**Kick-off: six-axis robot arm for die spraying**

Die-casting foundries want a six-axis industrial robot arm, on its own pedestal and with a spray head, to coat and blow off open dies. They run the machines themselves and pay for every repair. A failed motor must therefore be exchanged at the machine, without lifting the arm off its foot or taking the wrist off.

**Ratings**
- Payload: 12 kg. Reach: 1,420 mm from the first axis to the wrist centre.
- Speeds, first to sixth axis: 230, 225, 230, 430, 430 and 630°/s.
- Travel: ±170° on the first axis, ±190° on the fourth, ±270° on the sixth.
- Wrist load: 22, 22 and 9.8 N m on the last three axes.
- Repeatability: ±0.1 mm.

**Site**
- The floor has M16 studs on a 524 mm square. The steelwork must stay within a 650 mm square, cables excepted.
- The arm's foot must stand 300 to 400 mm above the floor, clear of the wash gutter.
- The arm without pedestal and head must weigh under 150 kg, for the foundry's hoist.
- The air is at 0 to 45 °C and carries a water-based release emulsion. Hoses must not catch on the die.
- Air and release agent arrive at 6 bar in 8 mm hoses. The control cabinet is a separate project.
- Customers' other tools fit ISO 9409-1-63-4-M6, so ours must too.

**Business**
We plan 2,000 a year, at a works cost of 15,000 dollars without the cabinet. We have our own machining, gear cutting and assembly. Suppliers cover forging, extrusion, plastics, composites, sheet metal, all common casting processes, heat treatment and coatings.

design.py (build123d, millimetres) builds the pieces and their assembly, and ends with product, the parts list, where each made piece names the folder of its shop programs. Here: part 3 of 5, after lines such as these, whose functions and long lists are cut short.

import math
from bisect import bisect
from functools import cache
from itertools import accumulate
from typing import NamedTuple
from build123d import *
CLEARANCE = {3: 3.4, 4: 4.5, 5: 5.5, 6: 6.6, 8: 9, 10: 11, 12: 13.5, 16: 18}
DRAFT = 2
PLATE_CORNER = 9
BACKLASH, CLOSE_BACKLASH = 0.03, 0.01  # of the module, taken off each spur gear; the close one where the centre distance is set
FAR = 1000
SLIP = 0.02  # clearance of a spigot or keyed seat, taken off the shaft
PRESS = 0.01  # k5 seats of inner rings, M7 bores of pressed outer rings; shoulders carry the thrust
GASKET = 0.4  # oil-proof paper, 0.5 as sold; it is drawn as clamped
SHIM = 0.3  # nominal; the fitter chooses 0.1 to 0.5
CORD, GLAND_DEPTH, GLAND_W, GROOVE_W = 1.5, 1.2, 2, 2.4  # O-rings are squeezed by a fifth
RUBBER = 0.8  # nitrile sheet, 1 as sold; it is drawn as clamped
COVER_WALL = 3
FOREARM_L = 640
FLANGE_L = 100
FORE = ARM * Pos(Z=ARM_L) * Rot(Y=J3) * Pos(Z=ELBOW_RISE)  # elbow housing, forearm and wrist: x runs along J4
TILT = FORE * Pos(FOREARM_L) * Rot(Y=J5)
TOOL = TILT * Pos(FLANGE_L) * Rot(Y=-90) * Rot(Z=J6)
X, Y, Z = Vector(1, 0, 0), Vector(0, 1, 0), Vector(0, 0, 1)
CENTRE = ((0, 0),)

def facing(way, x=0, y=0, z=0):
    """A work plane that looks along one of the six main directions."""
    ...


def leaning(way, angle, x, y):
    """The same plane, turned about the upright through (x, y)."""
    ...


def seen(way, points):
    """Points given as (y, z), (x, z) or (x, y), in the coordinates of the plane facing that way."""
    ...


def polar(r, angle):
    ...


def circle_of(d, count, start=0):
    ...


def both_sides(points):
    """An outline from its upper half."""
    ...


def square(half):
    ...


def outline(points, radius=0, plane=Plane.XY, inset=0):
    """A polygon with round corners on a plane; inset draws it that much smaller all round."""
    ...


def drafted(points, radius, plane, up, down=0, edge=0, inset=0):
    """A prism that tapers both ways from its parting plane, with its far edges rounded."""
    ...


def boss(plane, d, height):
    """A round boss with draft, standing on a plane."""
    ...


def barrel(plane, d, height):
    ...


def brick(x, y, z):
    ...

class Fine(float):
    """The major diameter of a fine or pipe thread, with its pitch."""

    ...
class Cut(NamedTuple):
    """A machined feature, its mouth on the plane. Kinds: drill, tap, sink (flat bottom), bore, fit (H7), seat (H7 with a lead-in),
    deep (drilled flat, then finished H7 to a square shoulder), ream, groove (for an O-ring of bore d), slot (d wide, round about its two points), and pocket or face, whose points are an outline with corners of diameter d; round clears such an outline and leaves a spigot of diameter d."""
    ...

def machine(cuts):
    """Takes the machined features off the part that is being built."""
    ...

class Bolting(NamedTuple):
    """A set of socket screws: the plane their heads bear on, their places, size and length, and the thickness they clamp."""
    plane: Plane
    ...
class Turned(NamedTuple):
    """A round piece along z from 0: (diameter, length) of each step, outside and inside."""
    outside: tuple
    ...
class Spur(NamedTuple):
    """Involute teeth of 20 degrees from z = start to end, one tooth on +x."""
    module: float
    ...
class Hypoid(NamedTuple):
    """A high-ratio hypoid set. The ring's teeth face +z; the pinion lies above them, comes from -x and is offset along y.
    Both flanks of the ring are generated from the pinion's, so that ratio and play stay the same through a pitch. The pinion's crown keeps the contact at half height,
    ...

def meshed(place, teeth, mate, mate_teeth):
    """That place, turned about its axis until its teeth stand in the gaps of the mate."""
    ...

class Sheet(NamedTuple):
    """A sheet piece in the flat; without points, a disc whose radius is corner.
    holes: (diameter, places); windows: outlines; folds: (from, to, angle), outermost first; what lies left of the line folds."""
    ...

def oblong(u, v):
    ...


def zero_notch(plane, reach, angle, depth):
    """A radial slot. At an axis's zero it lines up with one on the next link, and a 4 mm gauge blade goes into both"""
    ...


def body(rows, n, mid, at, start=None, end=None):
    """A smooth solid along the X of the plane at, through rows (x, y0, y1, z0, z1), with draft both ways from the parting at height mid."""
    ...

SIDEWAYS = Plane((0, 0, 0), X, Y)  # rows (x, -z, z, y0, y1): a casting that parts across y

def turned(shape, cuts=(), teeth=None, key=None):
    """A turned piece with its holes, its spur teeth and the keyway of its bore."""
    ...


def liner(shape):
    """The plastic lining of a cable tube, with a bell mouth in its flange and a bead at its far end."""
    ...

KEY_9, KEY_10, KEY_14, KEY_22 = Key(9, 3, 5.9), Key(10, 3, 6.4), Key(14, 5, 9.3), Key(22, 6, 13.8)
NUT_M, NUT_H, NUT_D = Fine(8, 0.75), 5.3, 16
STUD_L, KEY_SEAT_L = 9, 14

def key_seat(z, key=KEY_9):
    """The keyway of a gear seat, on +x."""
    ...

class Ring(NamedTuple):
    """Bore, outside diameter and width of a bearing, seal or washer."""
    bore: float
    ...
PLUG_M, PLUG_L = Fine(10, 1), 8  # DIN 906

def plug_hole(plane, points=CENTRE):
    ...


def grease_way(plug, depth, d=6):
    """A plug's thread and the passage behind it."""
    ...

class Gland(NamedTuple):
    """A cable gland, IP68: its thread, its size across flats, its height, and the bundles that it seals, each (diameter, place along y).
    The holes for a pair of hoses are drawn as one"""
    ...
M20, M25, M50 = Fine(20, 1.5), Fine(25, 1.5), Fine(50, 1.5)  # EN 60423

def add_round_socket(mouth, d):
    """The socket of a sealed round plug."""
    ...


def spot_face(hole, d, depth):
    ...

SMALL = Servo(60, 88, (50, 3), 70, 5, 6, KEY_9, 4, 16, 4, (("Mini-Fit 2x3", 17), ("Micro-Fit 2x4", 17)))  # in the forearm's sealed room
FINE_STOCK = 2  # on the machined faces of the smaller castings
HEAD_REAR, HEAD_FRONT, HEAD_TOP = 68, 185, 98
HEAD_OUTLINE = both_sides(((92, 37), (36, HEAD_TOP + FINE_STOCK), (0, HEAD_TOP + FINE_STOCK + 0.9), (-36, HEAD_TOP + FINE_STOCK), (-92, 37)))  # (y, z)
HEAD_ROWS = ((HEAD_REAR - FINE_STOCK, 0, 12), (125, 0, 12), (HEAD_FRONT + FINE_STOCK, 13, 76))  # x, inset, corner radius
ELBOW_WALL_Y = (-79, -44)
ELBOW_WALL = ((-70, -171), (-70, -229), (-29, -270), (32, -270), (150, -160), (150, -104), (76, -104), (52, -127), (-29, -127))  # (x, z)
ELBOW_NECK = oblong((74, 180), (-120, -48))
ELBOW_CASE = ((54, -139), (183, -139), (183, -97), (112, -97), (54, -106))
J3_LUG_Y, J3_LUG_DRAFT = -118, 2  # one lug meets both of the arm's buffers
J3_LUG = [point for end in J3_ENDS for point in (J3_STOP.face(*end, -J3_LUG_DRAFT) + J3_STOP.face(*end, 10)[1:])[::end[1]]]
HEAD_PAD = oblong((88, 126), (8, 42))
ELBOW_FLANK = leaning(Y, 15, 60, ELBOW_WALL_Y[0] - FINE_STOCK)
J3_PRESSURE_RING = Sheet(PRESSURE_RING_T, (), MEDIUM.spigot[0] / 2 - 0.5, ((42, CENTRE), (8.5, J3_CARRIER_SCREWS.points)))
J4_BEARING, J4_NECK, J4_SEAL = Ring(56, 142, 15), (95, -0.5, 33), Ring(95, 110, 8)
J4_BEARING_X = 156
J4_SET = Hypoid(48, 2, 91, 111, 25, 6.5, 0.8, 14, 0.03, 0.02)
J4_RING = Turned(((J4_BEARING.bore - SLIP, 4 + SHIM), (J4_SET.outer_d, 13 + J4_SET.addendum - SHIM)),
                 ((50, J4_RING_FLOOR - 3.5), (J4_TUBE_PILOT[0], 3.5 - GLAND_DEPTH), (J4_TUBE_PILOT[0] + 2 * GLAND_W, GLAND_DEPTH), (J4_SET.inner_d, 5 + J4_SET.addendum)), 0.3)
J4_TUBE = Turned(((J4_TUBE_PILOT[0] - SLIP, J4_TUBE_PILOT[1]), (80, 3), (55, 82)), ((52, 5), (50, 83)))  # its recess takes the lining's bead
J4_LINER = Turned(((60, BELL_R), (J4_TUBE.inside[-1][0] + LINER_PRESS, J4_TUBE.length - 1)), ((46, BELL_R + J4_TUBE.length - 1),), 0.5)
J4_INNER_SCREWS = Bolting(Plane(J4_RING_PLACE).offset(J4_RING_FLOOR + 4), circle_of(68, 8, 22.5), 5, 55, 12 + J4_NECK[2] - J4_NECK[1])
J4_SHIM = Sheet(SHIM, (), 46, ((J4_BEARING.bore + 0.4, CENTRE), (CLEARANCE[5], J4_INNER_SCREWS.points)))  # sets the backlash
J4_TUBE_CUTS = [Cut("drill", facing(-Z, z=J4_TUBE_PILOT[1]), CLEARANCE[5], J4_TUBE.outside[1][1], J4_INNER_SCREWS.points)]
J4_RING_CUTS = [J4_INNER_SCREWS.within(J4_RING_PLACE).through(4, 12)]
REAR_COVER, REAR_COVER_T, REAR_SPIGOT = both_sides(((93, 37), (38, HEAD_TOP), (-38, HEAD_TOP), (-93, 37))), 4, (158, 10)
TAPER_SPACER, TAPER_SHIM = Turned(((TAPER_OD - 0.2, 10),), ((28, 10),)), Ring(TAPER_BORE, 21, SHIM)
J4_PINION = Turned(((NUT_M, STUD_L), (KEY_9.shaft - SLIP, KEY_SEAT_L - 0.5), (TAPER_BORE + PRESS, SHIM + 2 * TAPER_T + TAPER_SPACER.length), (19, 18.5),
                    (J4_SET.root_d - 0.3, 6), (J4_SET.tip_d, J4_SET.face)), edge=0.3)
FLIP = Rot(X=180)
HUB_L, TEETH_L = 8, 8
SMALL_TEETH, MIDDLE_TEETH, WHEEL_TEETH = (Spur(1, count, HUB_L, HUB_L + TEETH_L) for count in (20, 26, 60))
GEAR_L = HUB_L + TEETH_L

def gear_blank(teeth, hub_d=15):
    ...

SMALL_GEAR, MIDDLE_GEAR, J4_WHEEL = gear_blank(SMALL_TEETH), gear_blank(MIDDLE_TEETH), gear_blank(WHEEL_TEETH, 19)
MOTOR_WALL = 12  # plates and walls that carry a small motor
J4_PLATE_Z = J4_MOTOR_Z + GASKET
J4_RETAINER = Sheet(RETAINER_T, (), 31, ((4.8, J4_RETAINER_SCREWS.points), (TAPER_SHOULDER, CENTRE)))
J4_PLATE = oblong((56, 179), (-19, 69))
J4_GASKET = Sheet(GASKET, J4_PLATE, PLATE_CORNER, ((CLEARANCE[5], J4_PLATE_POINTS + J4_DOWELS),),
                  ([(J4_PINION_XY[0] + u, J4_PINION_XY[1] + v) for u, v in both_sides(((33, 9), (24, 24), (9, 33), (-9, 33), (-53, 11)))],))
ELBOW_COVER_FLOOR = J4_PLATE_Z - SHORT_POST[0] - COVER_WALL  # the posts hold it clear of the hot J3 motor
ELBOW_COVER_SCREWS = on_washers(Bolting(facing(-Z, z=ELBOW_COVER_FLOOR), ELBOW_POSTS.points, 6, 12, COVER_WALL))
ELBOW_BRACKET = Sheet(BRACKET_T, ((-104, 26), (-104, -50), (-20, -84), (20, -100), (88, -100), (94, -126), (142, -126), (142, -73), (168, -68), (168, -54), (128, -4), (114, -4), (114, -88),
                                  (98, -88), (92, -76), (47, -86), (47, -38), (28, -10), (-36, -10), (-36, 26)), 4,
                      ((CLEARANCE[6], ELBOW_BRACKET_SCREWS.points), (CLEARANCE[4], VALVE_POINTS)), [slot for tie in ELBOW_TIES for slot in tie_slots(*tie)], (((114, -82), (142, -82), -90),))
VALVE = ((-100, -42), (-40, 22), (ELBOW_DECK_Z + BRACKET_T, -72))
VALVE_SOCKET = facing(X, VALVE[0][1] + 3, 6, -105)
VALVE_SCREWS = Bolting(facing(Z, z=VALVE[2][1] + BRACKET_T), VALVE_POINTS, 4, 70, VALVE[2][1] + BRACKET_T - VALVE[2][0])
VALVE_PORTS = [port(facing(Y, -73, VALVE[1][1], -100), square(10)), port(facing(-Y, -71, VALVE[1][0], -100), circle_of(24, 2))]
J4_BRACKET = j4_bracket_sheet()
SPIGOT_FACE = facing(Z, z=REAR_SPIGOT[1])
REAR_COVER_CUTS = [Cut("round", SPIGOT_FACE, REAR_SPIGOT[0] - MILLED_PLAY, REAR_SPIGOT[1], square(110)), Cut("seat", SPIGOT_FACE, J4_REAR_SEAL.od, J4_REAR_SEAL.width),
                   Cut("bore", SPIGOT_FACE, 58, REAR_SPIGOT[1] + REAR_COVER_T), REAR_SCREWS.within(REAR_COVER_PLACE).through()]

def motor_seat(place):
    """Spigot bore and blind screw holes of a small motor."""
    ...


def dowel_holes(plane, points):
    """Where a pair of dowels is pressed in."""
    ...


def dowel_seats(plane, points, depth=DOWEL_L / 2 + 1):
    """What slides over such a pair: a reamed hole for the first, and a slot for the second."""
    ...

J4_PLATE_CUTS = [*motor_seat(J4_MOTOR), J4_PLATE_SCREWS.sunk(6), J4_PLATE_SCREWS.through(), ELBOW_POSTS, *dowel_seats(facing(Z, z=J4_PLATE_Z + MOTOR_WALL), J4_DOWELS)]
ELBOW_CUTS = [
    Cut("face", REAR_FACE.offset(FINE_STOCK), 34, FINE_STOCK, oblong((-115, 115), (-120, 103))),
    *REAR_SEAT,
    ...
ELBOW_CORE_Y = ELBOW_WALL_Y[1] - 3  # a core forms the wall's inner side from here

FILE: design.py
def elbow_outside():
    with BuildPart() as housing:
        loft([outline(HEAD_OUTLINE, radius, facing(X, x), inset) for x, inset, radius in HEAD_ROWS], ruled=True)
        for points, radius, widest, far, edge in ((ELBOW_NECK, 18, 0, 58, 12), (ELBOW_CASE, 10, 0, 70, 4), (ELBOW_WALL, 20, ELBOW_CORE_Y, ELBOW_WALL_Y[1] + FINE_STOCK, 3)):
            add(drafted(seen(Y, points), radius, facing(Y, y=widest), far - widest, widest - ELBOW_FLANK.origin.Y, edge).split(ELBOW_FLANK))
        add(drafted(seen(-Y, J3_LUG), 6, facing(-Y, y=ELBOW_CORE_Y), ELBOW_CORE_Y - J3_LUG_Y, edge=2))
        add(drafted(seen(Y, HEAD_PAD), 7, facing(Y), 98, edge=2))
    return housing.part


def elbow_room():
    """The gear room; its floor is raised where it carries the shoulder of the pinion's bearings."""
    room = facing(X, HEAD_REAR - FINE_STOCK) * Solid.revolve(Turned(((152, 14), (160, J4_BEARING_X - HEAD_REAR - 14), (137, 15), (96, 18)), edge=0).section(), 360, Axis.Z)
    return room - brick((112, HEAD_FRONT), (-FAR, FAR), (-FAR, -73.5))


def make_elbow_housing():
    with BuildPart() as housing:
        add(elbow_outside())
        add(elbow_room(), mode=Mode.SUBTRACT)
        machine(ELBOW_CUTS)
    return housing.part


def hypoid_ring(shape, gears, cuts):
    with BuildPart() as ring:
        add(turned(shape, cuts))
        gears.cut_ring(shape.length)
    return ring.part


KEY_Z = STUD_L + KEY_SEAT_L / 2  # the key of each shaft, from its threaded end
SHAFT_CUTS = [key_seat(KEY_Z)]


def hypoid_pinion(shape, gears):
    with BuildPart() as pinion:
        add(turned(shape._replace(outside=shape.outside[:-1]), SHAFT_CUTS))
        foot = pinion.edges().filter_by_position(Axis.Z, shape.span(-2)[0] - 0.1, shape.span(-2)[0] + 0.1)
        fillet(foot.sort_by(SortBy.RADIUS)[0], gears.neck_r)
        gears.add_pinion(shape.length - gears.face)
    return pinion.part


def make_j4_ring_gear():
    return hypoid_ring(J4_RING, J4_SET, J4_RING_CUTS)


def make_j4_pinion():
    return hypoid_pinion(J4_PINION, J4_SET)


def make_j4_spacer():
    return turned(TAPER_SPACER)


def make_j4_wheel():
    return turned(J4_WHEEL, teeth=WHEEL_TEETH, key=KEY_9)


def make_small_gear():
    return turned(SMALL_GEAR, teeth=SMALL_TEETH, key=KEY_9)


def make_middle_gear():
    return turned(MIDDLE_GEAR, teeth=MIDDLE_TEETH, key=KEY_9)


def make_j4_cable_tube():
    return turned(J4_TUBE, J4_TUBE_CUTS)


def make_j4_tube_liner():
    return liner(J4_LINER)


def make_j3_pressure_ring():
    return J3_PRESSURE_RING.formed()


def make_j4_shim():
    return J4_SHIM.formed()


def make_j4_gasket():
    return J4_GASKET.formed()


def make_rear_cover():
    with BuildPart() as cover:
        extrude(outline(REAR_COVER, PLATE_CORNER, SPIGOT_FACE), REAR_SPIGOT[1] + REAR_COVER_T, -Z)
        machine(REAR_COVER_CUTS)
    return cover.part


def make_elbow_bracket():
    return ELBOW_BRACKET.formed()


def make_j4_tie_bracket():
    return J4_BRACKET.formed()


def make_valve_block():
    with BuildPart() as valves:
        add(brick(*VALVE))
        fillet(valves.edges().filter_by(Axis.Z), 3)
        add_round_socket(VALVE_SOCKET, 9)
        machine([VALVE_SCREWS.through(), *VALVE_PORTS])
    return valves.part


def make_j4_retainer():
    return J4_RETAINER.formed()


def make_j4_motor_plate():
    with BuildPart() as plate:
        extrude(outline(J4_PLATE, PLATE_CORNER, facing(Z, z=J4_PLATE_Z)), MOTOR_WALL, Z)
        machine(J4_PLATE_CUTS)
    return plate.part


ELBOW_COVER_ROWS = ((-150, 174, 0), (-170, 174, 0.7), (-210, 148, 2.1), (ELBOW_COVER_FLOOR, 148, 3.6))  # z, front, inset


def elbow_cover_body(wall=0):
    plan = lambda front: ((-58, -41), (front, -41), (front, 76), (92, 76), (54, 114), (-58, 114))
    return Solid.make_loft([outline(plan(front), 12, facing(Z, z=max(z, ELBOW_COVER_FLOOR + wall)), inset + wall).outer_wire() for z, front, inset in ELBOW_COVER_ROWS], ruled=True)


def elbow_cover_opening():
    """The side is open where the J3 motor's flange passes, and its rim steps down beside the housing's wall."""
    return brick((-FAR, 50), (-FAR, -26), (-FAR, 0)) + Solid.extrude(outline(((0, -166), (149, -166), (151, -140), (0, -140)), plane=facing(-Y, y=-26)), Y * -30)


ELBOW_COVER_CUTS = [ELBOW_COVER_SCREWS.through()]


def make_elbow_cover():
    with BuildPart() as cover:
        add(elbow_cover_body())
        add([elbow_cover_body(COVER_WALL), elbow_cover_opening()], mode=Mode.SUBTRACT)
        machine(ELBOW_COVER_CUTS)
    return cover.part


# ---------------------------------------------------------------- wrist gearing
# Both hypoid rings lie on the J5 axis. The front motor drives the J5 pinion through a spur pair. The rear motor drives the J6 pinion
# through a spur pair, a shaft and a second pair; from its ring, mitre gears and a last spur pair turn the hollow flange.

JOINT_X = 460  # forearm to wrist
FRONT_WALL_X = JOINT_X - MOTOR_WALL
WRIST_INNER_Y, WRIST_COVER_Y = -53, -100
TILT_Y = (-52, -38)  # the tilting housing's cheek
SHAFT_BEARING, NOSE_BEARING, SPACER, SHAFT_SEAL = Ring(10, 22, 6), Ring(12, 21, 5), Ring(10, 14, 13), Ring(12, 18, 3)
THRUST_BEARING, SLEEVE, WAVE_SPRING = Ring(12, 32, 10), Ring(12, 16, 21), Ring(16.4, 21.6, 1.5)
J5_BEARING, J5_NECK, J5_SEAL = Ring(38, 92, 10), (60, -8, 10.2), Ring(60, 70, 5)
J5_BEARING_Y = -60
J5_BEARING_PLACE = facing(-Y, FOREARM_L, J5_BEARING_Y).location
J5_OUTER_SCREWS = Bolting(Plane(J5_BEARING_PLACE).offset(4), circle_of(81, 8, 22.5), 4, 10, 4)
J5_OUTER_CUTS = [J5_OUTER_SCREWS.within(J5_BEARING_PLACE).through(), J5_OUTER_SCREWS.within(J5_BEARING_PLACE).sunk(6)]
J5_SET = Hypoid(54, 1, 72, 90, -24, 6.5, 0.7, 11, 0.03, 0.008)
J6_SET = Hypoid(30, 2, 50, 62, 15, 5, 0.8, 10, 0.04, 0.04, 1)
# The tilting housing's spigot passes through the bearing and centres the J5 ring in its recess
SPIGOT_END, RING_BACK_Y, RING_WEB_Y, RING_RIM = -74, J5_BEARING_Y - J5_NECK[2] - SHIM, -77, 1.5 + J5_SET.addendum
J5_RING = Turned(((J5_SET.outer_d, RING_BACK_Y - RING_WEB_Y + RING_RIM),), ((J5_BEARING.bore, RING_BACK_Y - SPIGOT_END + SHIM), (19, SPIGOT_END - SHIM - RING_WEB_Y), (J5_SET.inner_d, RING_RIM)), 0.3)
RING_PLACE = facing(-Y, FOREARM_L, RING_BACK_Y).location
ON_TILT = TILT.inverse() * FORE  # the forearm's frame, seen from the tilting housing
J5_RING_POINTS = tuple(polar(24.5, side * angle) for side in (1, -1) for angle in (60, 90, 120, 150))
J5_INNER_SCREWS = Bolting(facing(-Y, y=RING_WEB_Y + 4), J5_RING_POINTS, 4, 30, TILT_Y[0] - RING_WEB_Y - 4)
J5_INNER_PLACE = ON_TILT * J5_BEARING_PLACE
J5_INNER_CUTS = [J5_INNER_SCREWS.within(J5_INNER_PLACE).through()]
J5_RING_CUTS = [cut.within(ON_TILT * RING_PLACE) for cut in (J5_INNER_SCREWS.sunk(4), J5_INNER_SCREWS.through(0, RING_BACK_Y - RING_WEB_Y - 4))]
# The J6 ring is one piece with its shaft, which carries a mitre gear
MITRE = Spur(1.5, 18, 0, 6.5)
MITRE_FRONT, MITRE_BACK, MITRE_HUB = 9, 21, 18  # from the apex to the boss's face and to the hub's back; the hub's diameter
MITRE_SEAT = MITRE_BACK - MITRE_FRONT - 0.3
J6_GEAR_TEETH, CROSS_COUNT = Spur(1, 60, 9, 22, CLOSE_BACKLASH), 17
CROSS_Y = -J6_GEAR_TEETH.radius - CROSS_COUNT / 2
J6_RING_Y = CROSS_Y - MITRE_BACK + MITRE_SEAT
J6_RING = Turned(((SHAFT_BEARING.bore + PRESS, J6_RING_Y - SPIGOT_END + SHIM), (14, 3.5 - SHIM), (J6_SET.outer_d, 5.5 + J6_SET.addendum)), edge=0.3)
J6_RING_PLACE = facing(-Y, FOREARM_L, J6_RING_Y).location
MITRE_WASHER = Ring(4.3, 14, 1)
MITRE_SCREW = Bolting(facing(-Z, z=-0.3 - MITRE_WASHER.width), CENTRE, 4, 10, 0.3 + MITRE_WASHER.width)
MITRE_SEAT_CUTS = [key_seat(MITRE_SEAT / 2, KEY_10), MITRE_SCREW.tapped()]
J6_RING_CUTS = [*MITRE_SEAT_CUTS, Cut("bore", facing(Z, z=J6_RING.length), J6_SET.inner_d, 2.7)]
# Shims behind the rings set the hypoids' backlash, and shims at the bearings that of the mitre gears
J5_SHIM = Sheet(SHIM, (), J5_NECK[0] / 2, ((J5_BEARING.bore + 0.4, CENTRE), (CLEARANCE[4], J5_RING_POINTS)))
J6_SHIM, MITRE_SHIM, RECESS_SHIM, THRUST_SHIM = Ring(10, 14, SHIM), Ring(16, 22, SHIM), Ring(18, 37.5, SHIM), Ring(12, 18, SHIM)
GEAR_ROOM_X = JOINT_X + GEAR_L + 2  # floor of the spur gears' room
SPACER_X, SLEEVE_X = JOINT_X + HUB_L + GEAR_L, FRONT_WALL_X + SMALL.shoulder + HUB_L + GEAR_L
PINION_BEARING_X, NOSE_X = SPACER_X + SPACER.width, 581
THRUST_X = (SLEEVE_X + SLEEVE.width + SHIM, 580)
# The J5 pinion's bearings stand back to back on a steel tube, so that the warm housing doesn't change the preload that their shim sets; a threaded ring clamps them
THRUST_TUBE = Turned(((THRUST_BEARING.od - 0.2, THRUST_X[1] - THRUST_X[0] - THRUST_BEARING.width),))
THRUST_TUBE = THRUST_TUBE._replace(inside=((26, THRUST_TUBE.length),))
CLAMP_M = Fine(34, 1.5)
CLAMP_RING = Turned(((CLAMP_M, 10), (THRUST_BEARING.od - 0.4, 8)), ((25, 18),))
# A threaded ring behind the J6 pinion's rear bearing takes its thrust and sets the preload
PRELOAD_M = Fine(24, 1)
PRELOAD_RING = Turned(((PRELOAD_M, 10), (SHAFT_BEARING.od - 0.4, 8)), ((17, 18),))
RING_SLOTS = [Cut("pocket", facing(-Z), 4.1, 2, oblong((-20, 20), (-2.1, 2.1)))]
SHAFT_END = ((NUT_M, STUD_L), (KEY_9.shaft - SLIP, KEY_SEAT_L), (SHAFT_BEARING.bore + PRESS, SHAFT_BEARING.width - 0.5))
SHAFT_END_L = Turned(SHAFT_END).length


def pinion_head(gears, x):
    """Neck and teeth of a wrist pinion whose neck begins at x."""
    return (gears.root_d - 0.3, FOREARM_L - gears.reach - gears.face / 2 - x), (gears.tip_d, gears.face)


J5_PINION = Turned(((NUT_M, STUD_L), (KEY_9.shaft - SLIP, KEY_SEAT_L - 0.5), (THRUST_BEARING.bore - SLIP, THRUST_X[1] - SLEEVE_X), (THRUST_BEARING.bore + PRESS, THRUST_BEARING.width),
                    (16, 3), *pinion_head(J5_SET, THRUST_X[1] + THRUST_BEARING.width + 3)), edge=0.3)
J6_PINION = Turned((*SHAFT_END[:2], (SHAFT_END[2][0], SHAFT_END[2][1] + SPACER.width), (14, NOSE_X - PINION_BEARING_X - SHAFT_BEARING.width),
                    (NOSE_BEARING.bore + PRESS, 18), *pinion_head(J6_SET, NOSE_X + 18)), edge=0.3)
J5_PINION_PLACE = RING_PLACE * J5_SET.pinion_place(J5_RING.length, J5_PINION.length)
J6_PINION_PLACE = J6_RING_PLACE * J6_SET.pinion_place(J6_RING.length, J6_PINION.length)
J5_PINION_YZ, J6_PINION_YZ = (tuple(place.position)[1:] for place in (J5_PINION_PLACE, J6_PINION_PLACE))
PAIR_DISTANCE = SMALL_TEETH.radius + MIDDLE_TEETH.radius
# The pairs at the motors keep that distance. J5's is slower, for torque; J6's is faster, as its motor must also make up for the turns that J5 adds
J5_MOTOR_TEETH, J5_WHEEL_TEETH, J6_MOTOR_TEETH, J6_WHEEL_TEETH = (Spur(1, count, HUB_L, HUB_L + TEETH_L) for count in (19, 27, 22, 24))
MOTORS_Y, DRIVE_SHAFT_Y = -66, -68


def next_axis(yz, y):
    return y, yz[1] + math.sqrt(PAIR_DISTANCE ** 2 - (y - yz[0]) ** 2)


J5_MOTOR_YZ, DRIVE_SHAFT_YZ = next_axis(J5_PINION_YZ, MOTORS_Y), next_axis(J6_PINION_YZ, DRIVE_SHAFT_Y)
J6_MOTOR_YZ = (DRIVE_SHAFT_Y, DRIVE_SHAFT_YZ[1] - PAIR_DISTANCE)
ON_SHAFT = Pos(Z=SHAFT_END_L - SHAFT_BEARING.width)  # a shaft's first bearing, from its threaded end
J5_WHEEL_PLACE, J6_WHEEL_PLACE = (place * ON_SHAFT * FLIP for place in (J5_PINION_PLACE, J6_PINION_PLACE))
J5_MOTOR = Plane((FRONT_WALL_X - GASKET, *J5_MOTOR_YZ), Z, X).location
J5_ROTOR = meshed(J5_MOTOR, J5_MOTOR_TEETH.teeth, J5_WHEEL_PLACE, J5_WHEEL_TEETH.teeth)
# Either motor is changed through the cover alone: it is drawn back this far, with its gear, and lifted out
J5_DRAW, J6_DRAW = 24, 11
J6_CASE_X = (307, 334.5)
J6_CASE_FLOOR = J6_CASE_X[0] - MOTOR_WALL + SMALL.shoulder + HUB_L + GEAR_L
SEAL_TRACK = (SHAFT_SEAL.bore, 7)
DRIVE_SHAFT = Turned((*SHAFT_END, SEAL_TRACK, (13, JOINT_X - J6_CASE_FLOOR - 2 * (SHAFT_BEARING.width + SEAL_TRACK[1])), SEAL_TRACK, *SHAFT_END[::-1]), edge=0.3)
SEAL_DEPTH = SHAFT_BEARING.width + 1 + SHAFT_SEAL.width
DRIVE_SHAFT_CUTS = [key_seat(KEY_Z), key_seat(DRIVE_SHAFT.length - KEY_Z)]
DRIVE_SHAFT_PLACE = meshed(facing(X, J6_CASE_FLOOR - ON_SHAFT.position.Z, *DRIVE_SHAFT_YZ).location, MIDDLE_TEETH.teeth, J6_WHEEL_PLACE, SMALL_TEETH.teeth)
DRIVE_SHAFT_ENDS = [DRIVE_SHAFT_PLACE, DRIVE_SHAFT_PLACE * Pos(Z=DRIVE_SHAFT.length) * FLIP]
J6_MOTOR = Plane((J6_CASE_X[0] - MOTOR_WALL - GASKET, *J6_MOTOR_YZ), Z, X).location
J6_ROTOR = meshed(J6_MOTOR, J6_MOTOR_TEETH.teeth, DRIVE_SHAFT_PLACE, J6_WHEEL_TEETH.teeth)

WEB_Y = (-34, -27)
J6_CASE, J6_PLATE = (((WEB_Y[0] - 1, low), (WEB_Y[0] - 1, 43), (-84, 43), (-99, 33), (-99, -39), (-85, -39), (-85, low)) for low in (-26, -27))  # (y, z)
J6_CASE_CORNER = 5.8
J6_PLATE_SCREWS = Bolting(facing(-X, J6_CASE_X[0] - MOTOR_WALL), seen(-X, ((-47, 38.5), (-92, -32))), 4, 20, MOTOR_WALL)
J6_CASE_SCREWS = Bolting(facing(Y, y=WEB_Y[1] - 1), seen(Y, ((327, -9), (327, 24))), 6, 16, 7)
J6_DOWELS = ((-94, -13), (-40, 16))  # the first stands clear of the motor's gear as it is lifted out
J6_DOWEL_HOLES = dowel_holes(facing(-X, J6_CASE_X[0]), seen(-X, J6_DOWELS))
# Two dowels in the case's foot keep the drive shaft's bearings in line; the rear one slides, and a wave spring preloads both
FOOT_DOWELS = ((314, 27), (314, -13))  # (x, z)
FOOT_DOWEL_HOLES = dowel_holes(facing(Y, y=WEB_Y[0] - 1), seen(Y, FOOT_DOWELS))
J6_CASE_PLUGS = plug_hole(facing(-Y, 316, -99), ((0, 22), (0, 2)))
J6_CASE_CUTS = [
    Cut("sink", facing(-X, J6_CASE_X[0], *DRIVE_SHAFT_YZ), MIDDLE_TEETH.tip_d + 2, J6_CASE_FLOOR - J6_CASE_X[0]),
    Cut("sink", facing(-X, J6_CASE_X[0], *J6_MOTOR_YZ), J6_MOTOR_TEETH.tip_d + 2, J6_CASE_FLOOR - J6_CASE_X[0]),
    Cut("seat", facing(-X, J6_CASE_FLOOR, *DRIVE_SHAFT_YZ), SHAFT_BEARING.od, SHAFT_BEARING.width + WAVE_SPRING.width),
    Cut("ream", facing(-X, J6_CASE_FLOOR, *DRIVE_SHAFT_YZ), SHAFT_SEAL.od, SEAL_DEPTH + WAVE_SPRING.width),
    J6_PLATE_SCREWS.tapped(), J6_CASE_SCREWS.tapped(), J6_DOWEL_HOLES, FOOT_DOWEL_HOLES, *grease_way(J6_CASE_PLUGS, 22),
]

def wheel_room(x, yz):
    """Clears the wall that carries a motor for the driven wheel and its nut."""
    return [Cut("sink", facing(X, x, *yz), d, depth) for d, depth in ((MIDDLE_TEETH.tip_d + 2, 1), (NUT_D + 2, 8))]


J6_PLATE_CUTS = [*motor_seat(J6_MOTOR), *wheel_room(J6_CASE_X[0], DRIVE_SHAFT_YZ), J6_PLATE_SCREWS.through(), *dowel_seats(facing(X, J6_CASE_X[0]), J6_DOWELS)]


def make_j6_gear_case():
    with BuildPart() as case:
        extrude(outline(J6_CASE, J6_CASE_CORNER, facing(X, J6_CASE_X[0])), J6_CASE_X[1] - J6_CASE_X[0], X)
        machine(J6_CASE_CUTS)
    return case.part


def make_j6_motor_plate():
    with BuildPart() as plate:
        extrude(outline(J6_PLATE, J6_CASE_CORNER, facing(X, J6_CASE_X[0])), MOTOR_WALL, -X)
        machine(J6_PLATE_CUTS)
    return plate.part


def make_j6_drive_shaft():
    return turned(DRIVE_SHAFT, DRIVE_SHAFT_CUTS)


def make_j5_pinion():
    return hypoid_pinion(J5_PINION, J5_SET)


def make_j6_pinion():
    return hypoid_pinion(J6_PINION, J6_SET)


def make_j5_ring_gear():
    return hypoid_ring(J5_RING, J5_SET, J5_RING_CUTS)


def make_j6_ring_gear():
    return hypoid_ring(J6_RING, J6_SET, J6_RING_CUTS)


def make_j5_spacer_tube():
    return turned(THRUST_TUBE)


def make_j5_motor_gear():
    return turned(gear_blank(J5_MOTOR_TEETH), teeth=J5_MOTOR_TEETH, key=KEY_9)


def make_j5_wheel():
    return turned(gear_blank(J5_WHEEL_TEETH), teeth=J5_WHEEL_TEETH, key=KEY_9)


def make_j6_motor_gear():
    return turned(gear_blank(J6_MOTOR_TEETH), teeth=J6_MOTOR_TEETH, key=KEY_9)


def make_j6_wheel():
    return turned(gear_blank(J6_WHEEL_TEETH), teeth=J6_WHEEL_TEETH, key=KEY_9)


# ---------------------------------------------------------------- forearm

ROOT_X, ROOT_D, ROOT_TO = 187, 116, 204
FOREARM_PARTING = -31
FOREARM_ROWS = ((ROOT_X - FINE_STOCK, -61, 61, -88, FINE_STOCK), (215, -60, 60, -104, FINE_STOCK), (260, -59, 59, -108, FINE_STOCK), (JOINT_X + FINE_STOCK, -58, 58, -108, FINE_STOCK))
MOTOR_COVER_ROOM_ROWS = ((ROOT_X + 5, -47, 47, -87, 0), (217, -47, 47, -100, 0), (260, -47, 47, -104, 0), (JOINT_X, -47, 47, -104, 0))
SEAM_ANGLE = 8
SEAM = leaning(-Y, -SEAM_ANGLE, ROOT_X, -44)  # the motor cover's joint runs slantwise
# The motor room is sealed: a rubber gasket lies in the seam, a foam one between the cover's end and the front wall, and the wires come in through a gland
SEAM_GAP, END_GAP = RUBBER, 1.4  # the foam is 2 thick as sold; it is drawn as clamped
MOTOR_COVER_END = FRONT_WALL_X - END_GAP
MOTOR_COVER_SCREWS = Bolting(SEAM.offset(12), both_sides(tuple((u, 51.5) for u in (48, 108, 168, 228))), 4, 20, 12)
SEAM_L = 263.5
SEAM_GASKET = Sheet(SEAM_GAP, both_sides(((8, 46), (SEAM_L - 8, 46), (SEAM_L, 51), (SEAM_L, 55.3), (130, 57.5), (2.6, 60))), 1, ((CLEARANCE[4], MOTOR_COVER_SCREWS.points),))
END_GASKET = Sheet(END_GAP, both_sides(((-104, 26), (-100, 39), (-92, 48), (-87, 51), (-81.5, 51), (-81.5, 55.4), (-93, 52.4), (-103, 44), (-108, 27))), 1)  # (y, z)
# The front wall is cast with stock and milled flat down to the seam: the J5 motor, the end gasket and the rim screws bear on it
CAST_WALL_X, WALL_FOOT_Y = FRONT_WALL_X - 1, SEAM.from_local_coords((SEAM_L - 0.5, 0)).Y
WALL_RIM, WALL_CUT_X = facing(-Y, y=-109), (FRONT_WALL_X - 20, FRONT_WALL_X)
MOTOR_ROOM, ROOM_MOUTH_Y = oblong((ROOT_X + 6, CAST_WALL_X), (-47, 47)), -110
HOSE_CHANNEL = oblong((ROOT_TO, JOINT_X + 40), (-41, 41))
WIRE_GLAND = Gland(M20, 22, 20, ((10.5, 0),))  # potted on the harness
WIRE_ENTRY = Cut("tap", facing(Y, 321, WEB_Y[1] - 1, -33.5), M20, WIRE_GLAND.thread + 1)
HOSE_COVER_X = (ROOT_TO + 1, 392)
HOSE_COVER_ROWS = ((HOSE_COVER_X[0] - FINE_STOCK, -57, 57, -30, 54), (300, -57, 57, -30, 54), (HOSE_COVER_X[1] + FINE_STOCK, -56, 56, -30, 58))
HOSE_COVER_SCREWS = Bolting(facing(Y, y=8), both_sides(tuple((x, 48) for x in (228, 298, 368))), 4, 16, 8)
EAR_SCREWS = Bolting(facing(X, JOINT_X + 14), both_sides(((-9, 48), (-22, 48))), 6, 25, 14)
RIM_SCREWS = Bolting(facing(-X, FRONT_WALL_X), seen(-X, ((-86, 47), (-97, 34), (-100.5, -1), (-86, -47))), 4, 20, MOTOR_WALL)
PRY_NOTCHES = ((43, 9), (30, 4), (-23, 3.5))  # (z, depth) in the front wall's rim, where a lever parts the wrist from its dowels
JOINT_DOWELS = dowel_holes(facing(X, JOINT_X), both_sides(((-56, 49),)))
WRIST_GASKET = Sheet(GASKET, both_sides(((-32, 39), (-1, 40), (-1, 54.6), (-95, 55), (-107.4, 40))), 3,
                     ((CLEARANCE[6], EAR_SCREWS.points), (CLEARANCE[5], JOINT_DOWELS.points), (CLEARANCE[4], seen(-X, RIM_SCREWS.points))),
                     (((-101, -31), (-92, -40), (-55, -37), (-42, -20), (-42, -2), (-53, 35), (-62, 42), (-76, 42), (-100, 20), (-100, 10), (-94, 3), (-94, -8), (-101, -17)),))
# The J5 motor's seat and threads can be cut only from the wrist's side; its screws go in with thread sealant
J5_MOTOR_SEAT = Cut("seat", Plane(J5_MOTOR).offset(MOTOR_WALL + GASKET), SMALL.spigot[0], MOTOR_WALL + FINE_STOCK)

FOREARM_CUTS = [
    Cut("face", facing(-X, ROOT_X - FINE_STOCK), 64, FINE_STOCK, oblong((-130, 100), (-100, 100))),
    Cut("seat", facing(-X, ROOT_X), J4_NECK[0], J4_BEARING_X + J4_NECK[2] - ROOT_X),
    Cut("sink", facing(-X, ROOT_X), 50, ROOT_TO - ROOT_X + 2),
    J4_INNER_SCREWS.tapped(),
    Cut("face", facing(X, JOINT_X + FINE_STOCK), 64, FINE_STOCK, oblong((-150, 40), (-100, 100))),
    J5_MOTOR_SEAT, Cut("tap", J5_MOTOR_SEAT.plane, SMALL.m, MOTOR_WALL, SMALL.fixing.points), *wheel_room(JOINT_X, J5_PINION_YZ),
    Cut("seat", facing(X, JOINT_X, *DRIVE_SHAFT_YZ), SHAFT_BEARING.od - PRESS, SHAFT_BEARING.width),
    Cut("fit", facing(X, JOINT_X, *DRIVE_SHAFT_YZ), SHAFT_SEAL.od, SEAL_DEPTH), Cut("drill", facing(X, JOINT_X, *DRIVE_SHAFT_YZ), 15, MOTOR_WALL + 4),
    EAR_SCREWS.tapped(),
    Cut("drill", facing(X, JOINT_X), CLEARANCE[4], MOTOR_WALL + 2, seen(-X, RIM_SCREWS.points)),
    JOINT_DOWELS,
    Cut("face", facing(Y, y=FINE_STOCK), 17, FINE_STOCK, oblong((ROOT_TO, JOINT_X + 20), (-75, 75))),
    HOSE_COVER_SCREWS.tapped(), J6_CASE_SCREWS.sunk(1), J6_CASE_SCREWS.through(0, 9),
    spot_face(WIRE_ENTRY, 30, 28), WIRE_ENTRY, *dowel_seats(facing(-Y, y=WEB_Y[0] - 1), FOOT_DOWELS, 9),
    zero_notch(facing(-X, ROOT_X), (51, 63), 0, 4),
    *[Cut("pocket", WALL_RIM, 8, depth, oblong((JOINT_X - 8, JOINT_X + 6), (z - 5, z + 5))) for z, depth in PRY_NOTCHES],
    Cut("face", WALL_RIM, 17, WALL_FOOT_Y - WALL_RIM.origin.Y, oblong(WALL_CUT_X, (-75, 75))),
    Cut("pocket", WALL_RIM, 17, 74, oblong(WALL_CUT_X, (-51, 30))),
    Cut("face", facing(-Y, y=WEB_Y[0] - 1 - FINE_STOCK), 17, FINE_STOCK, oblong((J6_CASE_X[0] - 6, J6_CASE_X[1] + 6), (-30, 36))),
    Cut("face", SEAM.offset(FINE_STOCK), 17, FINE_STOCK, oblong((-20, SEAM_L), (-75, 75))),
    MOTOR_COVER_SCREWS.tapped(),
]


@cache
def forearm_skin():
    return body(FOREARM_ROWS, (14, 5.5), FOREARM_PARTING, SIDEWAYS)


@cache
def forearm_casting():
    with BuildPart() as forearm:
        add(forearm_skin())
        add(SEAM.offset(FINE_STOCK) * brick((-FAR, FAR), (-FAR, FAR), (0, FAR)) & leaning(-X, 0.7, CAST_WALL_X, ROOM_MOUTH_Y) * brick((-100, 80), (-100, 100), (0, FAR)), mode=Mode.SUBTRACT)
        add(barrel(facing(X, ROOT_X - FINE_STOCK), ROOT_D, 30).split(leaning(-X, 1, ROOT_TO, 0)).split(facing(Y, y=FOREARM_PARTING)))
        add(drafted(MOTOR_ROOM, 9, facing(Y, y=ROOM_MOUTH_Y), WEB_Y[0] - ROOM_MOUTH_Y), mode=Mode.SUBTRACT)
        add(drafted(HOSE_CHANNEL, 9, facing(-Y, y=6), 6 - WEB_Y[1], edge=4), mode=Mode.SUBTRACT)
        add(drafted(oblong(J6_CASE_X, (-21, 32)), 5, facing(-Y, y=WEB_Y[0]), 1 + FINE_STOCK))
        add(drafted(oblong((ROOT_X + 2, ROOT_TO), (-22, 22)), 5, facing(-Y, y=WEB_Y[0]), 5))
    return forearm.part


def make_forearm():
    with BuildPart() as forearm:
        add(forearm_casting())
        machine(FOREARM_CUTS)
    return forearm.part


MOTOR_COVER_CUTS = [
    Cut("face", SEAM.reverse().offset(FINE_STOCK), 64, FINE_STOCK + SEAM_GAP, oblong((-40, 310), (-95, 95))),
    Cut("sink", MOTOR_COVER_SCREWS.plane.offset(42), 13, 42, [(u, v + math.copysign(2.5, v)) for u, v in MOTOR_COVER_SCREWS.points]), MOTOR_COVER_SCREWS.through(),
    Cut("face", facing(-X, ROOT_X - FINE_STOCK), 64, FINE_STOCK + 2.5, oblong((-130, 0), (-100, 100))),
    Cut("face", facing(X, MOTOR_COVER_END + FINE_STOCK), 64, FINE_STOCK, oblong((-150, -40), (-100, 100))),
    *[Cut("pocket", facing(X, MOTOR_COVER_END), 8.2, 4, oblong((-90.5, -70), (side * 38, side * 51))) for side in (1, -1)],
]


def motor_cover_outside():
    with BuildPart() as cover:
        add(forearm_skin())
        split(bisect_by=SEAM.offset(-FINE_STOCK))
        split(bisect_by=leaning(-X, -1, MOTOR_COVER_END + FINE_STOCK, -90))
        split(bisect_by=leaning(X, DRAFT, ROOT_X - FINE_STOCK, -30))
    return cover.part


def motor_cover_room():
    return body(MOTOR_COVER_ROOM_ROWS, (8, 8), FOREARM_PARTING, SIDEWAYS).split(leaning(X, DRAFT, ROOT_X + 7, -40))


def make_forearm_motor_cover():
    with BuildPart() as cover:
        add(motor_cover_outside())
        add(motor_cover_room(), mode=Mode.SUBTRACT)
        machine(MOTOR_COVER_CUTS)
    return cover.part


def make_seam_gasket():
    return SEAM_GASKET.formed()


def make_end_gasket():
    return END_GASKET.formed()


HOSE_COVER_CUTS = [
    Cut("face", facing(-Y, y=-FINE_STOCK), 64, FINE_STOCK, oblong((160, 440), (-95, 95))),
    HOSE_COVER_SCREWS.sunk(3), HOSE_COVER_SCREWS.through(),
    *[Cut("face", facing(way, x).offset(FINE_STOCK), 64, FINE_STOCK, square(100)) for way, x in zip((-X, X), HOSE_COVER_X)],
]


def hose_cover_outside():
    with BuildPart() as cover:
        add(body(HOSE_COVER_ROWS, (3.5, 3.5), -6, SIDEWAYS))
        for plane in (facing(Y, y=-FINE_STOCK), leaning(X, -0.7, HOSE_COVER_ROWS[0][0], -4), leaning(-X, 0.7, HOSE_COVER_ROWS[-1][0], -4)):
            split(bisect_by=plane)
        for x, z in HOSE_COVER_SCREWS.points:
            add(drafted(oblong((x - 6.7, x + 6.7), (z - math.copysign(6.7, z), 2 * z)), 6.5, facing(-Y, y=62), 52), mode=Mode.SUBTRACT)
    return cover.part


def hose_cover_room():
    wall = 4
    with BuildPart() as room:
        add(body([(x + k - 1, a + wall, b - wall, low, high - wall) for k, (x, a, b, low, high) in enumerate(HOSE_COVER_ROWS)], (3.5, 3.5), -6, SIDEWAYS))
        add([Solid.make_cone(8, 10, 60, facing(Y, x, -4, z)) for x, z in HOSE_COVER_SCREWS.points], mode=Mode.SUBTRACT)
    return room.part


def make_forearm_hose_cover():
    with BuildPart() as cover:
        add(hose_cover_outside())
        add(hose_cover_room(), mode=Mode.SUBTRACT)
        machine(HOSE_COVER_CUTS)
    return cover.part


# ---------------------------------------------------------------- wrist housing

WRIST_PARTING = -72
WRIST_ROWS = ((JOINT_X - FINE_STOCK, -57, 57, -108, -30), (482, -57, 57, -108, -33), (528, -56, 56, -110, -53), (570, -54, 54, -113, -55), (606, -52, 52, -113, -55))
WRIST_HEAD = both_sides(((697, 23.5), (662, 56), (610, 55), (580, 28)))  # (x, z)
WRIST_COVER_T, WRIST_COVER_PAD, WRIST_COVER_ANGLE = 4.6, 91, 12
WRIST_COVER_PLACE = Pos(FOREARM_L, WRIST_COVER_Y) * Rot(Z=WRIST_COVER_ANGLE) * facing(-Y).location  # the wrist grows thinner toward its end
WRIST_COVER_FACE = Plane(WRIST_COVER_PLACE)
WRIST_COVER = both_sides(((58, 23), (23, 55), (-29, 53), (-60, 25)))
WRIST_COVER_SEAT = both_sides(((90, 85), (5, 85), (-61, 25.5)))
WRIST_COVER_SCREWS = Bolting(WRIST_COVER_FACE.offset(-2.5), both_sides(((52, 21), (20, 49), (-28, 45), (-45, 28))), 4, 8, WRIST_COVER_T + GASKET - 2.5)
OIL_PLUGS = Cut("tap", WRIST_COVER_FACE, Fine(8, 1), PLUG_L, ((-32, -4), (24, 30), (39, -2), (20, -33)))
FILLER_PLUG, FILLER_L = Cut("tap", WRIST_COVER_FACE, Fine(22, 1.5), PLUG_L, ((0, 32),)), 10
WITNESS_MARK = Cut("sink", WRIST_COVER_FACE, 3, 2, ((46, 12),))
WRIST_COVER_CUTS = [Cut("round", facing(-Z, z=-PLUG_L), WRIST_COVER_PAD, PLUG_L - WRIST_COVER_T, square(70)),
                    *[cut.within(WRIST_COVER_PLACE) for cut in (WRIST_COVER_SCREWS.sunk(2.5), WRIST_COVER_SCREWS.through(), OIL_PLUGS, FILLER_PLUG, WITNESS_MARK)]]
COVER_GASKET = Sheet(GASKET, WRIST_COVER, PLATE_CORNER, ((WRIST_COVER_PAD + 1, CENTRE), (CLEARANCE[4], WRIST_COVER_SCREWS.points)))
J5_POINT, J6_POINT = (seen(-X, (yz,)) for yz in (J5_PINION_YZ, J6_PINION_YZ))
GEAR_FLOOR = facing(-X, GEAR_ROOM_X)
J5_NOTCH_Z = 15
WRIST_CUTS = [
    Cut("face", facing(-X, JOINT_X - FINE_STOCK), 64, FINE_STOCK + GASKET, oblong((-150, 40), (-100, 100))),
    Cut("sink", facing(-X, JOINT_X), MIDDLE_TEETH.tip_d + 2, GEAR_ROOM_X - JOINT_X, seen(-X, (DRIVE_SHAFT_YZ,))),
    Cut("sink", facing(-X, JOINT_X), SMALL_TEETH.tip_d + 3, GEAR_ROOM_X - JOINT_X, seen(-X, (J6_PINION_YZ, J5_MOTOR_YZ))),
    Cut("sink", GEAR_FLOOR, NUT_D + 2, 6, seen(-X, (DRIVE_SHAFT_YZ, J5_MOTOR_YZ))),
    Cut("sink", facing(-X, JOINT_X), CLAMP_M + 1, GEAR_ROOM_X - JOINT_X, J5_POINT),
    Cut("deep", GEAR_FLOOR, THRUST_BEARING.od, THRUST_X[1] + THRUST_BEARING.width - GEAR_ROOM_X, J5_POINT),
    Cut("tap", GEAR_FLOOR, CLAMP_M, 13, J5_POINT),
    Cut("sink", facing(-X, THRUST_X[1] + THRUST_BEARING.width), 25, 0.6, J5_POINT),
    Cut("deep", GEAR_FLOOR, NOSE_BEARING.od, NOSE_X + NOSE_BEARING.width - GEAR_ROOM_X, J6_POINT),
    Cut("ream", GEAR_FLOOR, SHAFT_BEARING.od, PINION_BEARING_X + SHAFT_BEARING.width + 1 - GEAR_ROOM_X, J6_POINT),
    Cut("tap", GEAR_FLOOR, PRELOAD_M, 13, J6_POINT),
    Cut("sink", facing(-X, NOSE_X + NOSE_BEARING.width), 17.5, 21, J5_POINT + J6_POINT),
    RIM_SCREWS.tapped(), *dowel_seats(facing(-X, JOINT_X), JOINT_DOWELS.points),
    Cut("drill", facing(-X, JOINT_X), CLEARANCE[6], EAR_SCREWS.grip, EAR_SCREWS.points),
    Cut("face", WRIST_COVER_FACE.offset(7), 17, 7 + WRIST_COVER_T + GASKET, WRIST_COVER_SEAT),
    Cut("bore", Plane(J5_BEARING_PLACE).offset(J5_BEARING.width + 36), J5_BEARING.od + 2, 36),
    Cut("seat", Plane(J5_BEARING_PLACE).offset(J5_BEARING.width), J5_BEARING.od, J5_BEARING.width),
    Cut("seat", Plane(J5_BEARING_PLACE), J5_SEAL.od, J5_SEAL.width),
    Cut("bore", Plane(J5_BEARING_PLACE).offset(-J5_SEAL.width), 63, 5),
    J5_OUTER_SCREWS.tapped(7), WRIST_COVER_SCREWS.tapped(),
    Cut("face", facing(Y, y=WRIST_INNER_Y + FINE_STOCK), 64, FINE_STOCK, oblong((545, 750), (-95, 95))),
    EAR_SCREWS.sunk(30), zero_notch(facing(Y, FOREARM_L, WRIST_INNER_Y, J5_NOTCH_Z), (54, 70), 180, 4),
    Cut("tap", facing(Z, 658, -58, 56), 3, 4),  # for the mastering fixture
]


@cache
def wrist_casting():
    ear = lambda y, front, inner, outer: outline(oblong((JOINT_X - FINE_STOCK, front), (inner, outer)), 2, facing(Y, y=y))
    with BuildPart() as wrist:
        add(drafted(WRIST_HEAD, 10, facing(Y, y=WRIST_PARTING), WRIST_INNER_Y + FINE_STOCK - WRIST_PARTING, 40, 3))
        split(bisect_by=WRIST_COVER_FACE.offset(FINE_STOCK - WRIST_COVER_T), keep=Keep.BOTTOM)
        add(body(WRIST_ROWS, (6, 4), WRIST_PARTING, SIDEWAYS))
        for side in (1, -1):
            loft([ear(-62, 520, side * 37, side * 55.5), ear(-1, 477, side * 40, side * 54.5)])
        add(boss(facing(Y, FOREARM_L, -116), J5_BEARING.od - 1, 43), mode=Mode.SUBTRACT)
    return wrist.part


def make_wrist_housing():
    with BuildPart() as wrist:
        add(wrist_casting())
        machine(WRIST_CUTS)
    return wrist.part


def make_wrist_cover():
    with BuildPart() as cover:
        extrude(outline(WRIST_COVER, PLATE_CORNER), PLUG_L, -Z)
        machine(WRIST_COVER_CUTS)
    return cover.part


def make_cover_gasket():
    return COVER_GASKET.formed()


def make_wrist_gasket():
    return WRIST_GASKET.formed()


def make_j5_shim():
    return J5_SHIM.formed()


def make_preload_ring():
    return turned(PRELOAD_RING, RING_SLOTS)


def make_j5_clamp_ring():
    return turned(CLAMP_RING, RING_SLOTS)


# ---------------------------------------------------------------- tilting housing and J6

TILT_CHEEK = both_sides(((50, 55), (-22, 55), (-56, 23)))  # (x, z)
TILT_RING = ((TILT_Y[0] - FINE_STOCK, 55.5), (21, 53), (54, 22))  # (y, half height)
TILT_X = (36, 64)
HOLLOW = 38  # the hoses' way through J6
# The cross shaft's bearings stand back to back on a matched pair of spacers; each mitre gear's end screw draws its stack tight
MITRE_SPACER, INNER_SPACER, OUTER_SPACER = Ring(10, 14, 2.5), Ring(10, 14, 7.5), Ring(18, 21.9, 7.5)
CROSS_BEARING_X = MITRE_BACK + MITRE_SPACER.width
J6_FLOOR_X = CROSS_BEARING_X + 2 * SHAFT_BEARING.width + INNER_SPACER.width
CROSS_SHAFT = Turned(((SHAFT_BEARING.bore + PRESS, J6_FLOOR_X - MITRE_BACK + MITRE_SEAT), (13, 1), (CROSS_COUNT + 2, 15)), edge=0.3)
CROSS_TEETH = Spur(1, CROSS_COUNT, *CROSS_SHAFT.span(2), CLOSE_BACKLASH)
J6_BEARING, J6_NECK = Ring(42, 100, 18), (66, 0, 18)
J6_SEAL, J6_REAR_SEAL = Ring(70, 80, 6), Ring(45, 52, 4)
J6_BEARING_X = TILT_X[1] - 4
J6_BEARING_PLACE = facing(X, J6_BEARING_X).location
J6_GEAR = Turned(((J6_REAR_SEAL.bore, J6_GEAR_TEETH.start), (J6_GEAR_TEETH.tip_d, J6_GEAR_TEETH.end - J6_GEAR_TEETH.start), (57, J6_BEARING_X - TILT_X[0] - J6_GEAR_TEETH.end),
                  (J6_BEARING.bore - SLIP, 4)), ((HOLLOW, J6_BEARING_X - TILT_X[0] + 4),))
# The bearing's pilot is eccentric. The fitter takes that one of its eight bolt positions in which the last spur pair runs without play
J6_PILOT, J6_ECCENTRIC = 99.6, 0.04
# The cross shaft's bore crosses the bearing's seat, so an O-ring round the pilot keeps the oil in
J6_PILOT_GROOVE = Cut("round", facing(-Z, 0, J6_ECCENTRIC, 1), J6_PILOT - 2 * GLAND_DEPTH, GLAND_W, square(60))
J6_GEAR_PLACE = TILT.inverse() * TOOL * facing(-Z, z=FLANGE_L - TILT_X[0]).location
J6_INNER_PLACE = J6_GEAR_PLACE * Pos(Z=J6_BEARING_X - TILT_X[0])
# Tool flange to ISO 9409-1-63-4-M6
FLANGE = Turned(((J6_BEARING.bore - SLIP, 4), (64, 1), (J6_SEAL.bore, 13), (80, 8)), ((HOLLOW, 20), (40, 6)))
FLANGE_PLACE = J6_INNER_PLACE * Pos(Z=J6_BEARING.width - 4)
FLANGE_SCREWS = Bolting(facing(Z, z=FLANGE.length - 8), circle_of(50, 8, 22.5), 4, 40, 32)
FLANGE_POINTS, FLANGE_DOWEL = circle_of(63, 4, 45), circle_of(63, 1)
FLANGE_HOLE = Cut("ream", facing(Z, z=FLANGE.length), 6, 6, FLANGE_DOWEL)
FLANGE_CUTS = [FLANGE_SCREWS.sunk(8), FLANGE_SCREWS.through(0, 14), Cut("tap", facing(Z, z=FLANGE.length), 6, 8.6, FLANGE_POINTS), FLANGE_HOLE,
               zero_notch(facing(Z, z=FLANGE.length), (37, 45), -90, 8)]
J6_INNER_CUTS = [FLANGE_SCREWS.within(FLANGE_PLACE.inverse() * J6_INNER_PLACE).through()]
J6_GEAR_CUTS = [FLANGE_SCREWS.within(FLANGE_PLACE.inverse() * J6_GEAR_PLACE).tapped()]
SEAL_SKIRT = 3  # centres the seal ring on the bearing
SEAL_RING = Turned(((J6_BEARING.od + 4, 13 + SEAL_SKIRT),), ((J6_BEARING.od, SEAL_SKIRT), (J6_SEAL.od, 10), (73, 3)), 0.5)
SEAL_RING_PLACE = J6_BEARING_PLACE * Pos(Z=J6_BEARING.width - SEAL_SKIRT)
J6_OUTER_SCREWS = Bolting(Plane(SEAL_RING_PLACE).offset(9 + SEAL_SKIRT), circle_of(90, 8, 22.5), 4, 35, 9 + J6_BEARING.width)
SEAL_RING_CUTS = [J6_OUTER_SCREWS.within(SEAL_RING_PLACE).sunk(4), J6_OUTER_SCREWS.within(SEAL_RING_PLACE).through(0, 9), zero_notch(facing(Z, z=SEAL_RING.length), (41, 57), 0, 2)]
J6_OUTER_CUTS = [J6_OUTER_SCREWS.within(J6_BEARING_PLACE).through(), Cut("round", facing(-Z, 0, J6_ECCENTRIC), J6_PILOT, TILT_X[1] - J6_BEARING_X + 0.5, square(60)), J6_PILOT_GROOVE]
# Both shafts go in at that tooth which brings their keyed mitre gears into mesh
CROSS_SHAFT_PLACE = meshed(facing(X, MITRE_BACK - MITRE_SEAT, CROSS_Y).location, CROSS_COUNT, J6_GEAR_PLACE, J6_GEAR_TEETH.teeth) * Rot(Z=3 * 360 / CROSS_COUNT)
RING_SHAFT_PLACE = ON_TILT * J6_RING_PLACE * Rot(Z=-360 / J6_SET.teeth)
ON_MITRE = Pos(Z=MITRE_SEAT) * FLIP
# Two wide washers lap over the cross shaft's front bearing and take the mitre gear's thrust
CROSS_WASHERS = {3: Ring(3.2, 9, 0.8)}
CROSS_SCREWS = Bolting(facing(X, J6_FLOOR_X + CROSS_WASHERS[3].width), both_sides(((-33, 13),)), 3, 6, CROSS_WASHERS[3].width)
# The mitre gears go in from the inner side, which a cap shuts. The housing shares the wrist's oil, with a plug at the J6 gear and one behind the mitre gears
MITRE_CAP, CAP_FACE = Ring(38, 42, 5), facing(Y, 3.5, -21)
TILT_PLUGS = [plug_hole(facing(Y, 50, TILT_RING[-1][0] - 1)), plug_hole(facing(-X, -53, CROSS_Y))]
FIXTURE_HOLES = Cut("tap", facing(Z, 0, -46, TILT_CHEEK[0][1] + 0.5), 3, 4, ((-20, 0), (25, 0), (48, 0)))  # for the mastering fixture

TILT_CUTS = [
    Cut("face", facing(X, TILT_X[1] + 2 * FINE_STOCK), 64, 2 * FINE_STOCK, square(95)),
    Cut("seat", facing(X, TILT_X[1], 0, J6_ECCENTRIC), J6_PILOT, TILT_X[1] - J6_BEARING_X),
    Cut("bore", facing(X, J6_BEARING_X), 68, J6_BEARING_X - J6_FLOOR_X),
    Cut("seat", facing(X, J6_FLOOR_X), J6_REAR_SEAL.od, 5.5),
    Cut("bore", facing(X, TILT_X[0] + 1.5), 47, 4),
    Cut("sink", facing(X, J6_BEARING_X, CROSS_Y), MITRE_HUB + 1, J6_BEARING_X - MITRE_BACK + 2),
    Cut("fit", facing(X, J6_BEARING_X, CROSS_Y), SHAFT_BEARING.od, J6_BEARING_X - CROSS_BEARING_X + SHIM),
    J6_OUTER_SCREWS.tapped(), spot_face(CROSS_SCREWS.tapped(), 10, J6_BEARING_X - J6_FLOOR_X), CROSS_SCREWS.tapped(),
    Cut("round", facing(-Y, y=SPIGOT_END - FINE_STOCK), J5_BEARING.bore - SLIP, TILT_Y[0] - SPIGOT_END + FINE_STOCK, square(80)),
    Cut("bore", facing(-Y, y=SPIGOT_END - FINE_STOCK), J5_BEARING.bore + 6, FINE_STOCK + 0.1),
    Cut("sink", facing(-Y, y=SPIGOT_END), MITRE_HUB + 1, 21),
    Cut("seat", facing(-Y, y=SPIGOT_END), SHAFT_BEARING.od, 2 * SHAFT_BEARING.width + SHIM),
    J5_INNER_SCREWS.tapped(),
    Cut("seat", CAP_FACE, MITRE_CAP.od, MITRE_CAP.width), Cut("bore", facing(Y, y=CAP_FACE.origin.Y), 32, 34),
    Cut("pocket", CAP_FACE, 16.2, 29, oblong((-8, 18.2), (-15.5, 15.5))),
    spot_face(TILT_PLUGS[0], 14, 1), *grease_way(TILT_PLUGS[0], 21),
    spot_face(TILT_PLUGS[1], 14, 4), *grease_way(TILT_PLUGS[1], 40, 8),  # the cross shaft's end screw goes in here
    zero_notch(facing(-X, TILT_CHEEK[2][0], 0, J5_NOTCH_Z), (34, 58), 180, 3), FIXTURE_HOLES,
]


def tilt_casting():
    back = facing(Y, y=TILT_Y[0] - FINE_STOCK)

    def ring(y, half, rear, less):
        lean = (y - back.origin.Y) / 54
        return outline(oblong((rear + lean, TILT_X[1] + 2 * FINE_STOCK - lean - less), (less - half, half - less)), 4, facing(Y, y=y))

    with BuildPart() as housing:
        add(drafted(TILT_CHEEK, 14, back, TILT_Y[1] - TILT_Y[0] + FINE_STOCK, edge=4))
        for rear, less in ((TILT_X[0] - 2, 2.5), (TILT_X[1] - 16, 0)):
            loft([ring(y, half, rear, less) for y, half in TILT_RING], ruled=True)
        add(drafted(oblong((-23, 52), (-26, 26)), 20, back, CAP_FACE.origin.Y - back.origin.Y, edge=2))  # over the mitre gears
        add(drafted(oblong((-55.5, -10), (-10, 10)), 4, back, CROSS_Y + 9 - back.origin.Y, edge=2))  # over the oil outlet
        for side in (1, -1):
            loft([outline(oblong((x, 44), (side * a, side * b)), 2, facing(Y, y=y)) for x, a, b, y in ((4, 40, 48, -42), (36, 41, 47, -14))])  # ribs
        add(boss(back.reverse(), J5_BEARING.bore + 5, TILT_Y[0] - SPIGOT_END))
        add(boss(facing(-Y, y=CAP_FACE.origin.Y), 28, 32), mode=Mode.SUBTRACT)
    return housing.part


def make_tilting_housing():
    with BuildPart() as housing:
        add(tilt_casting())
        machine(TILT_CUTS)
    return housing.part
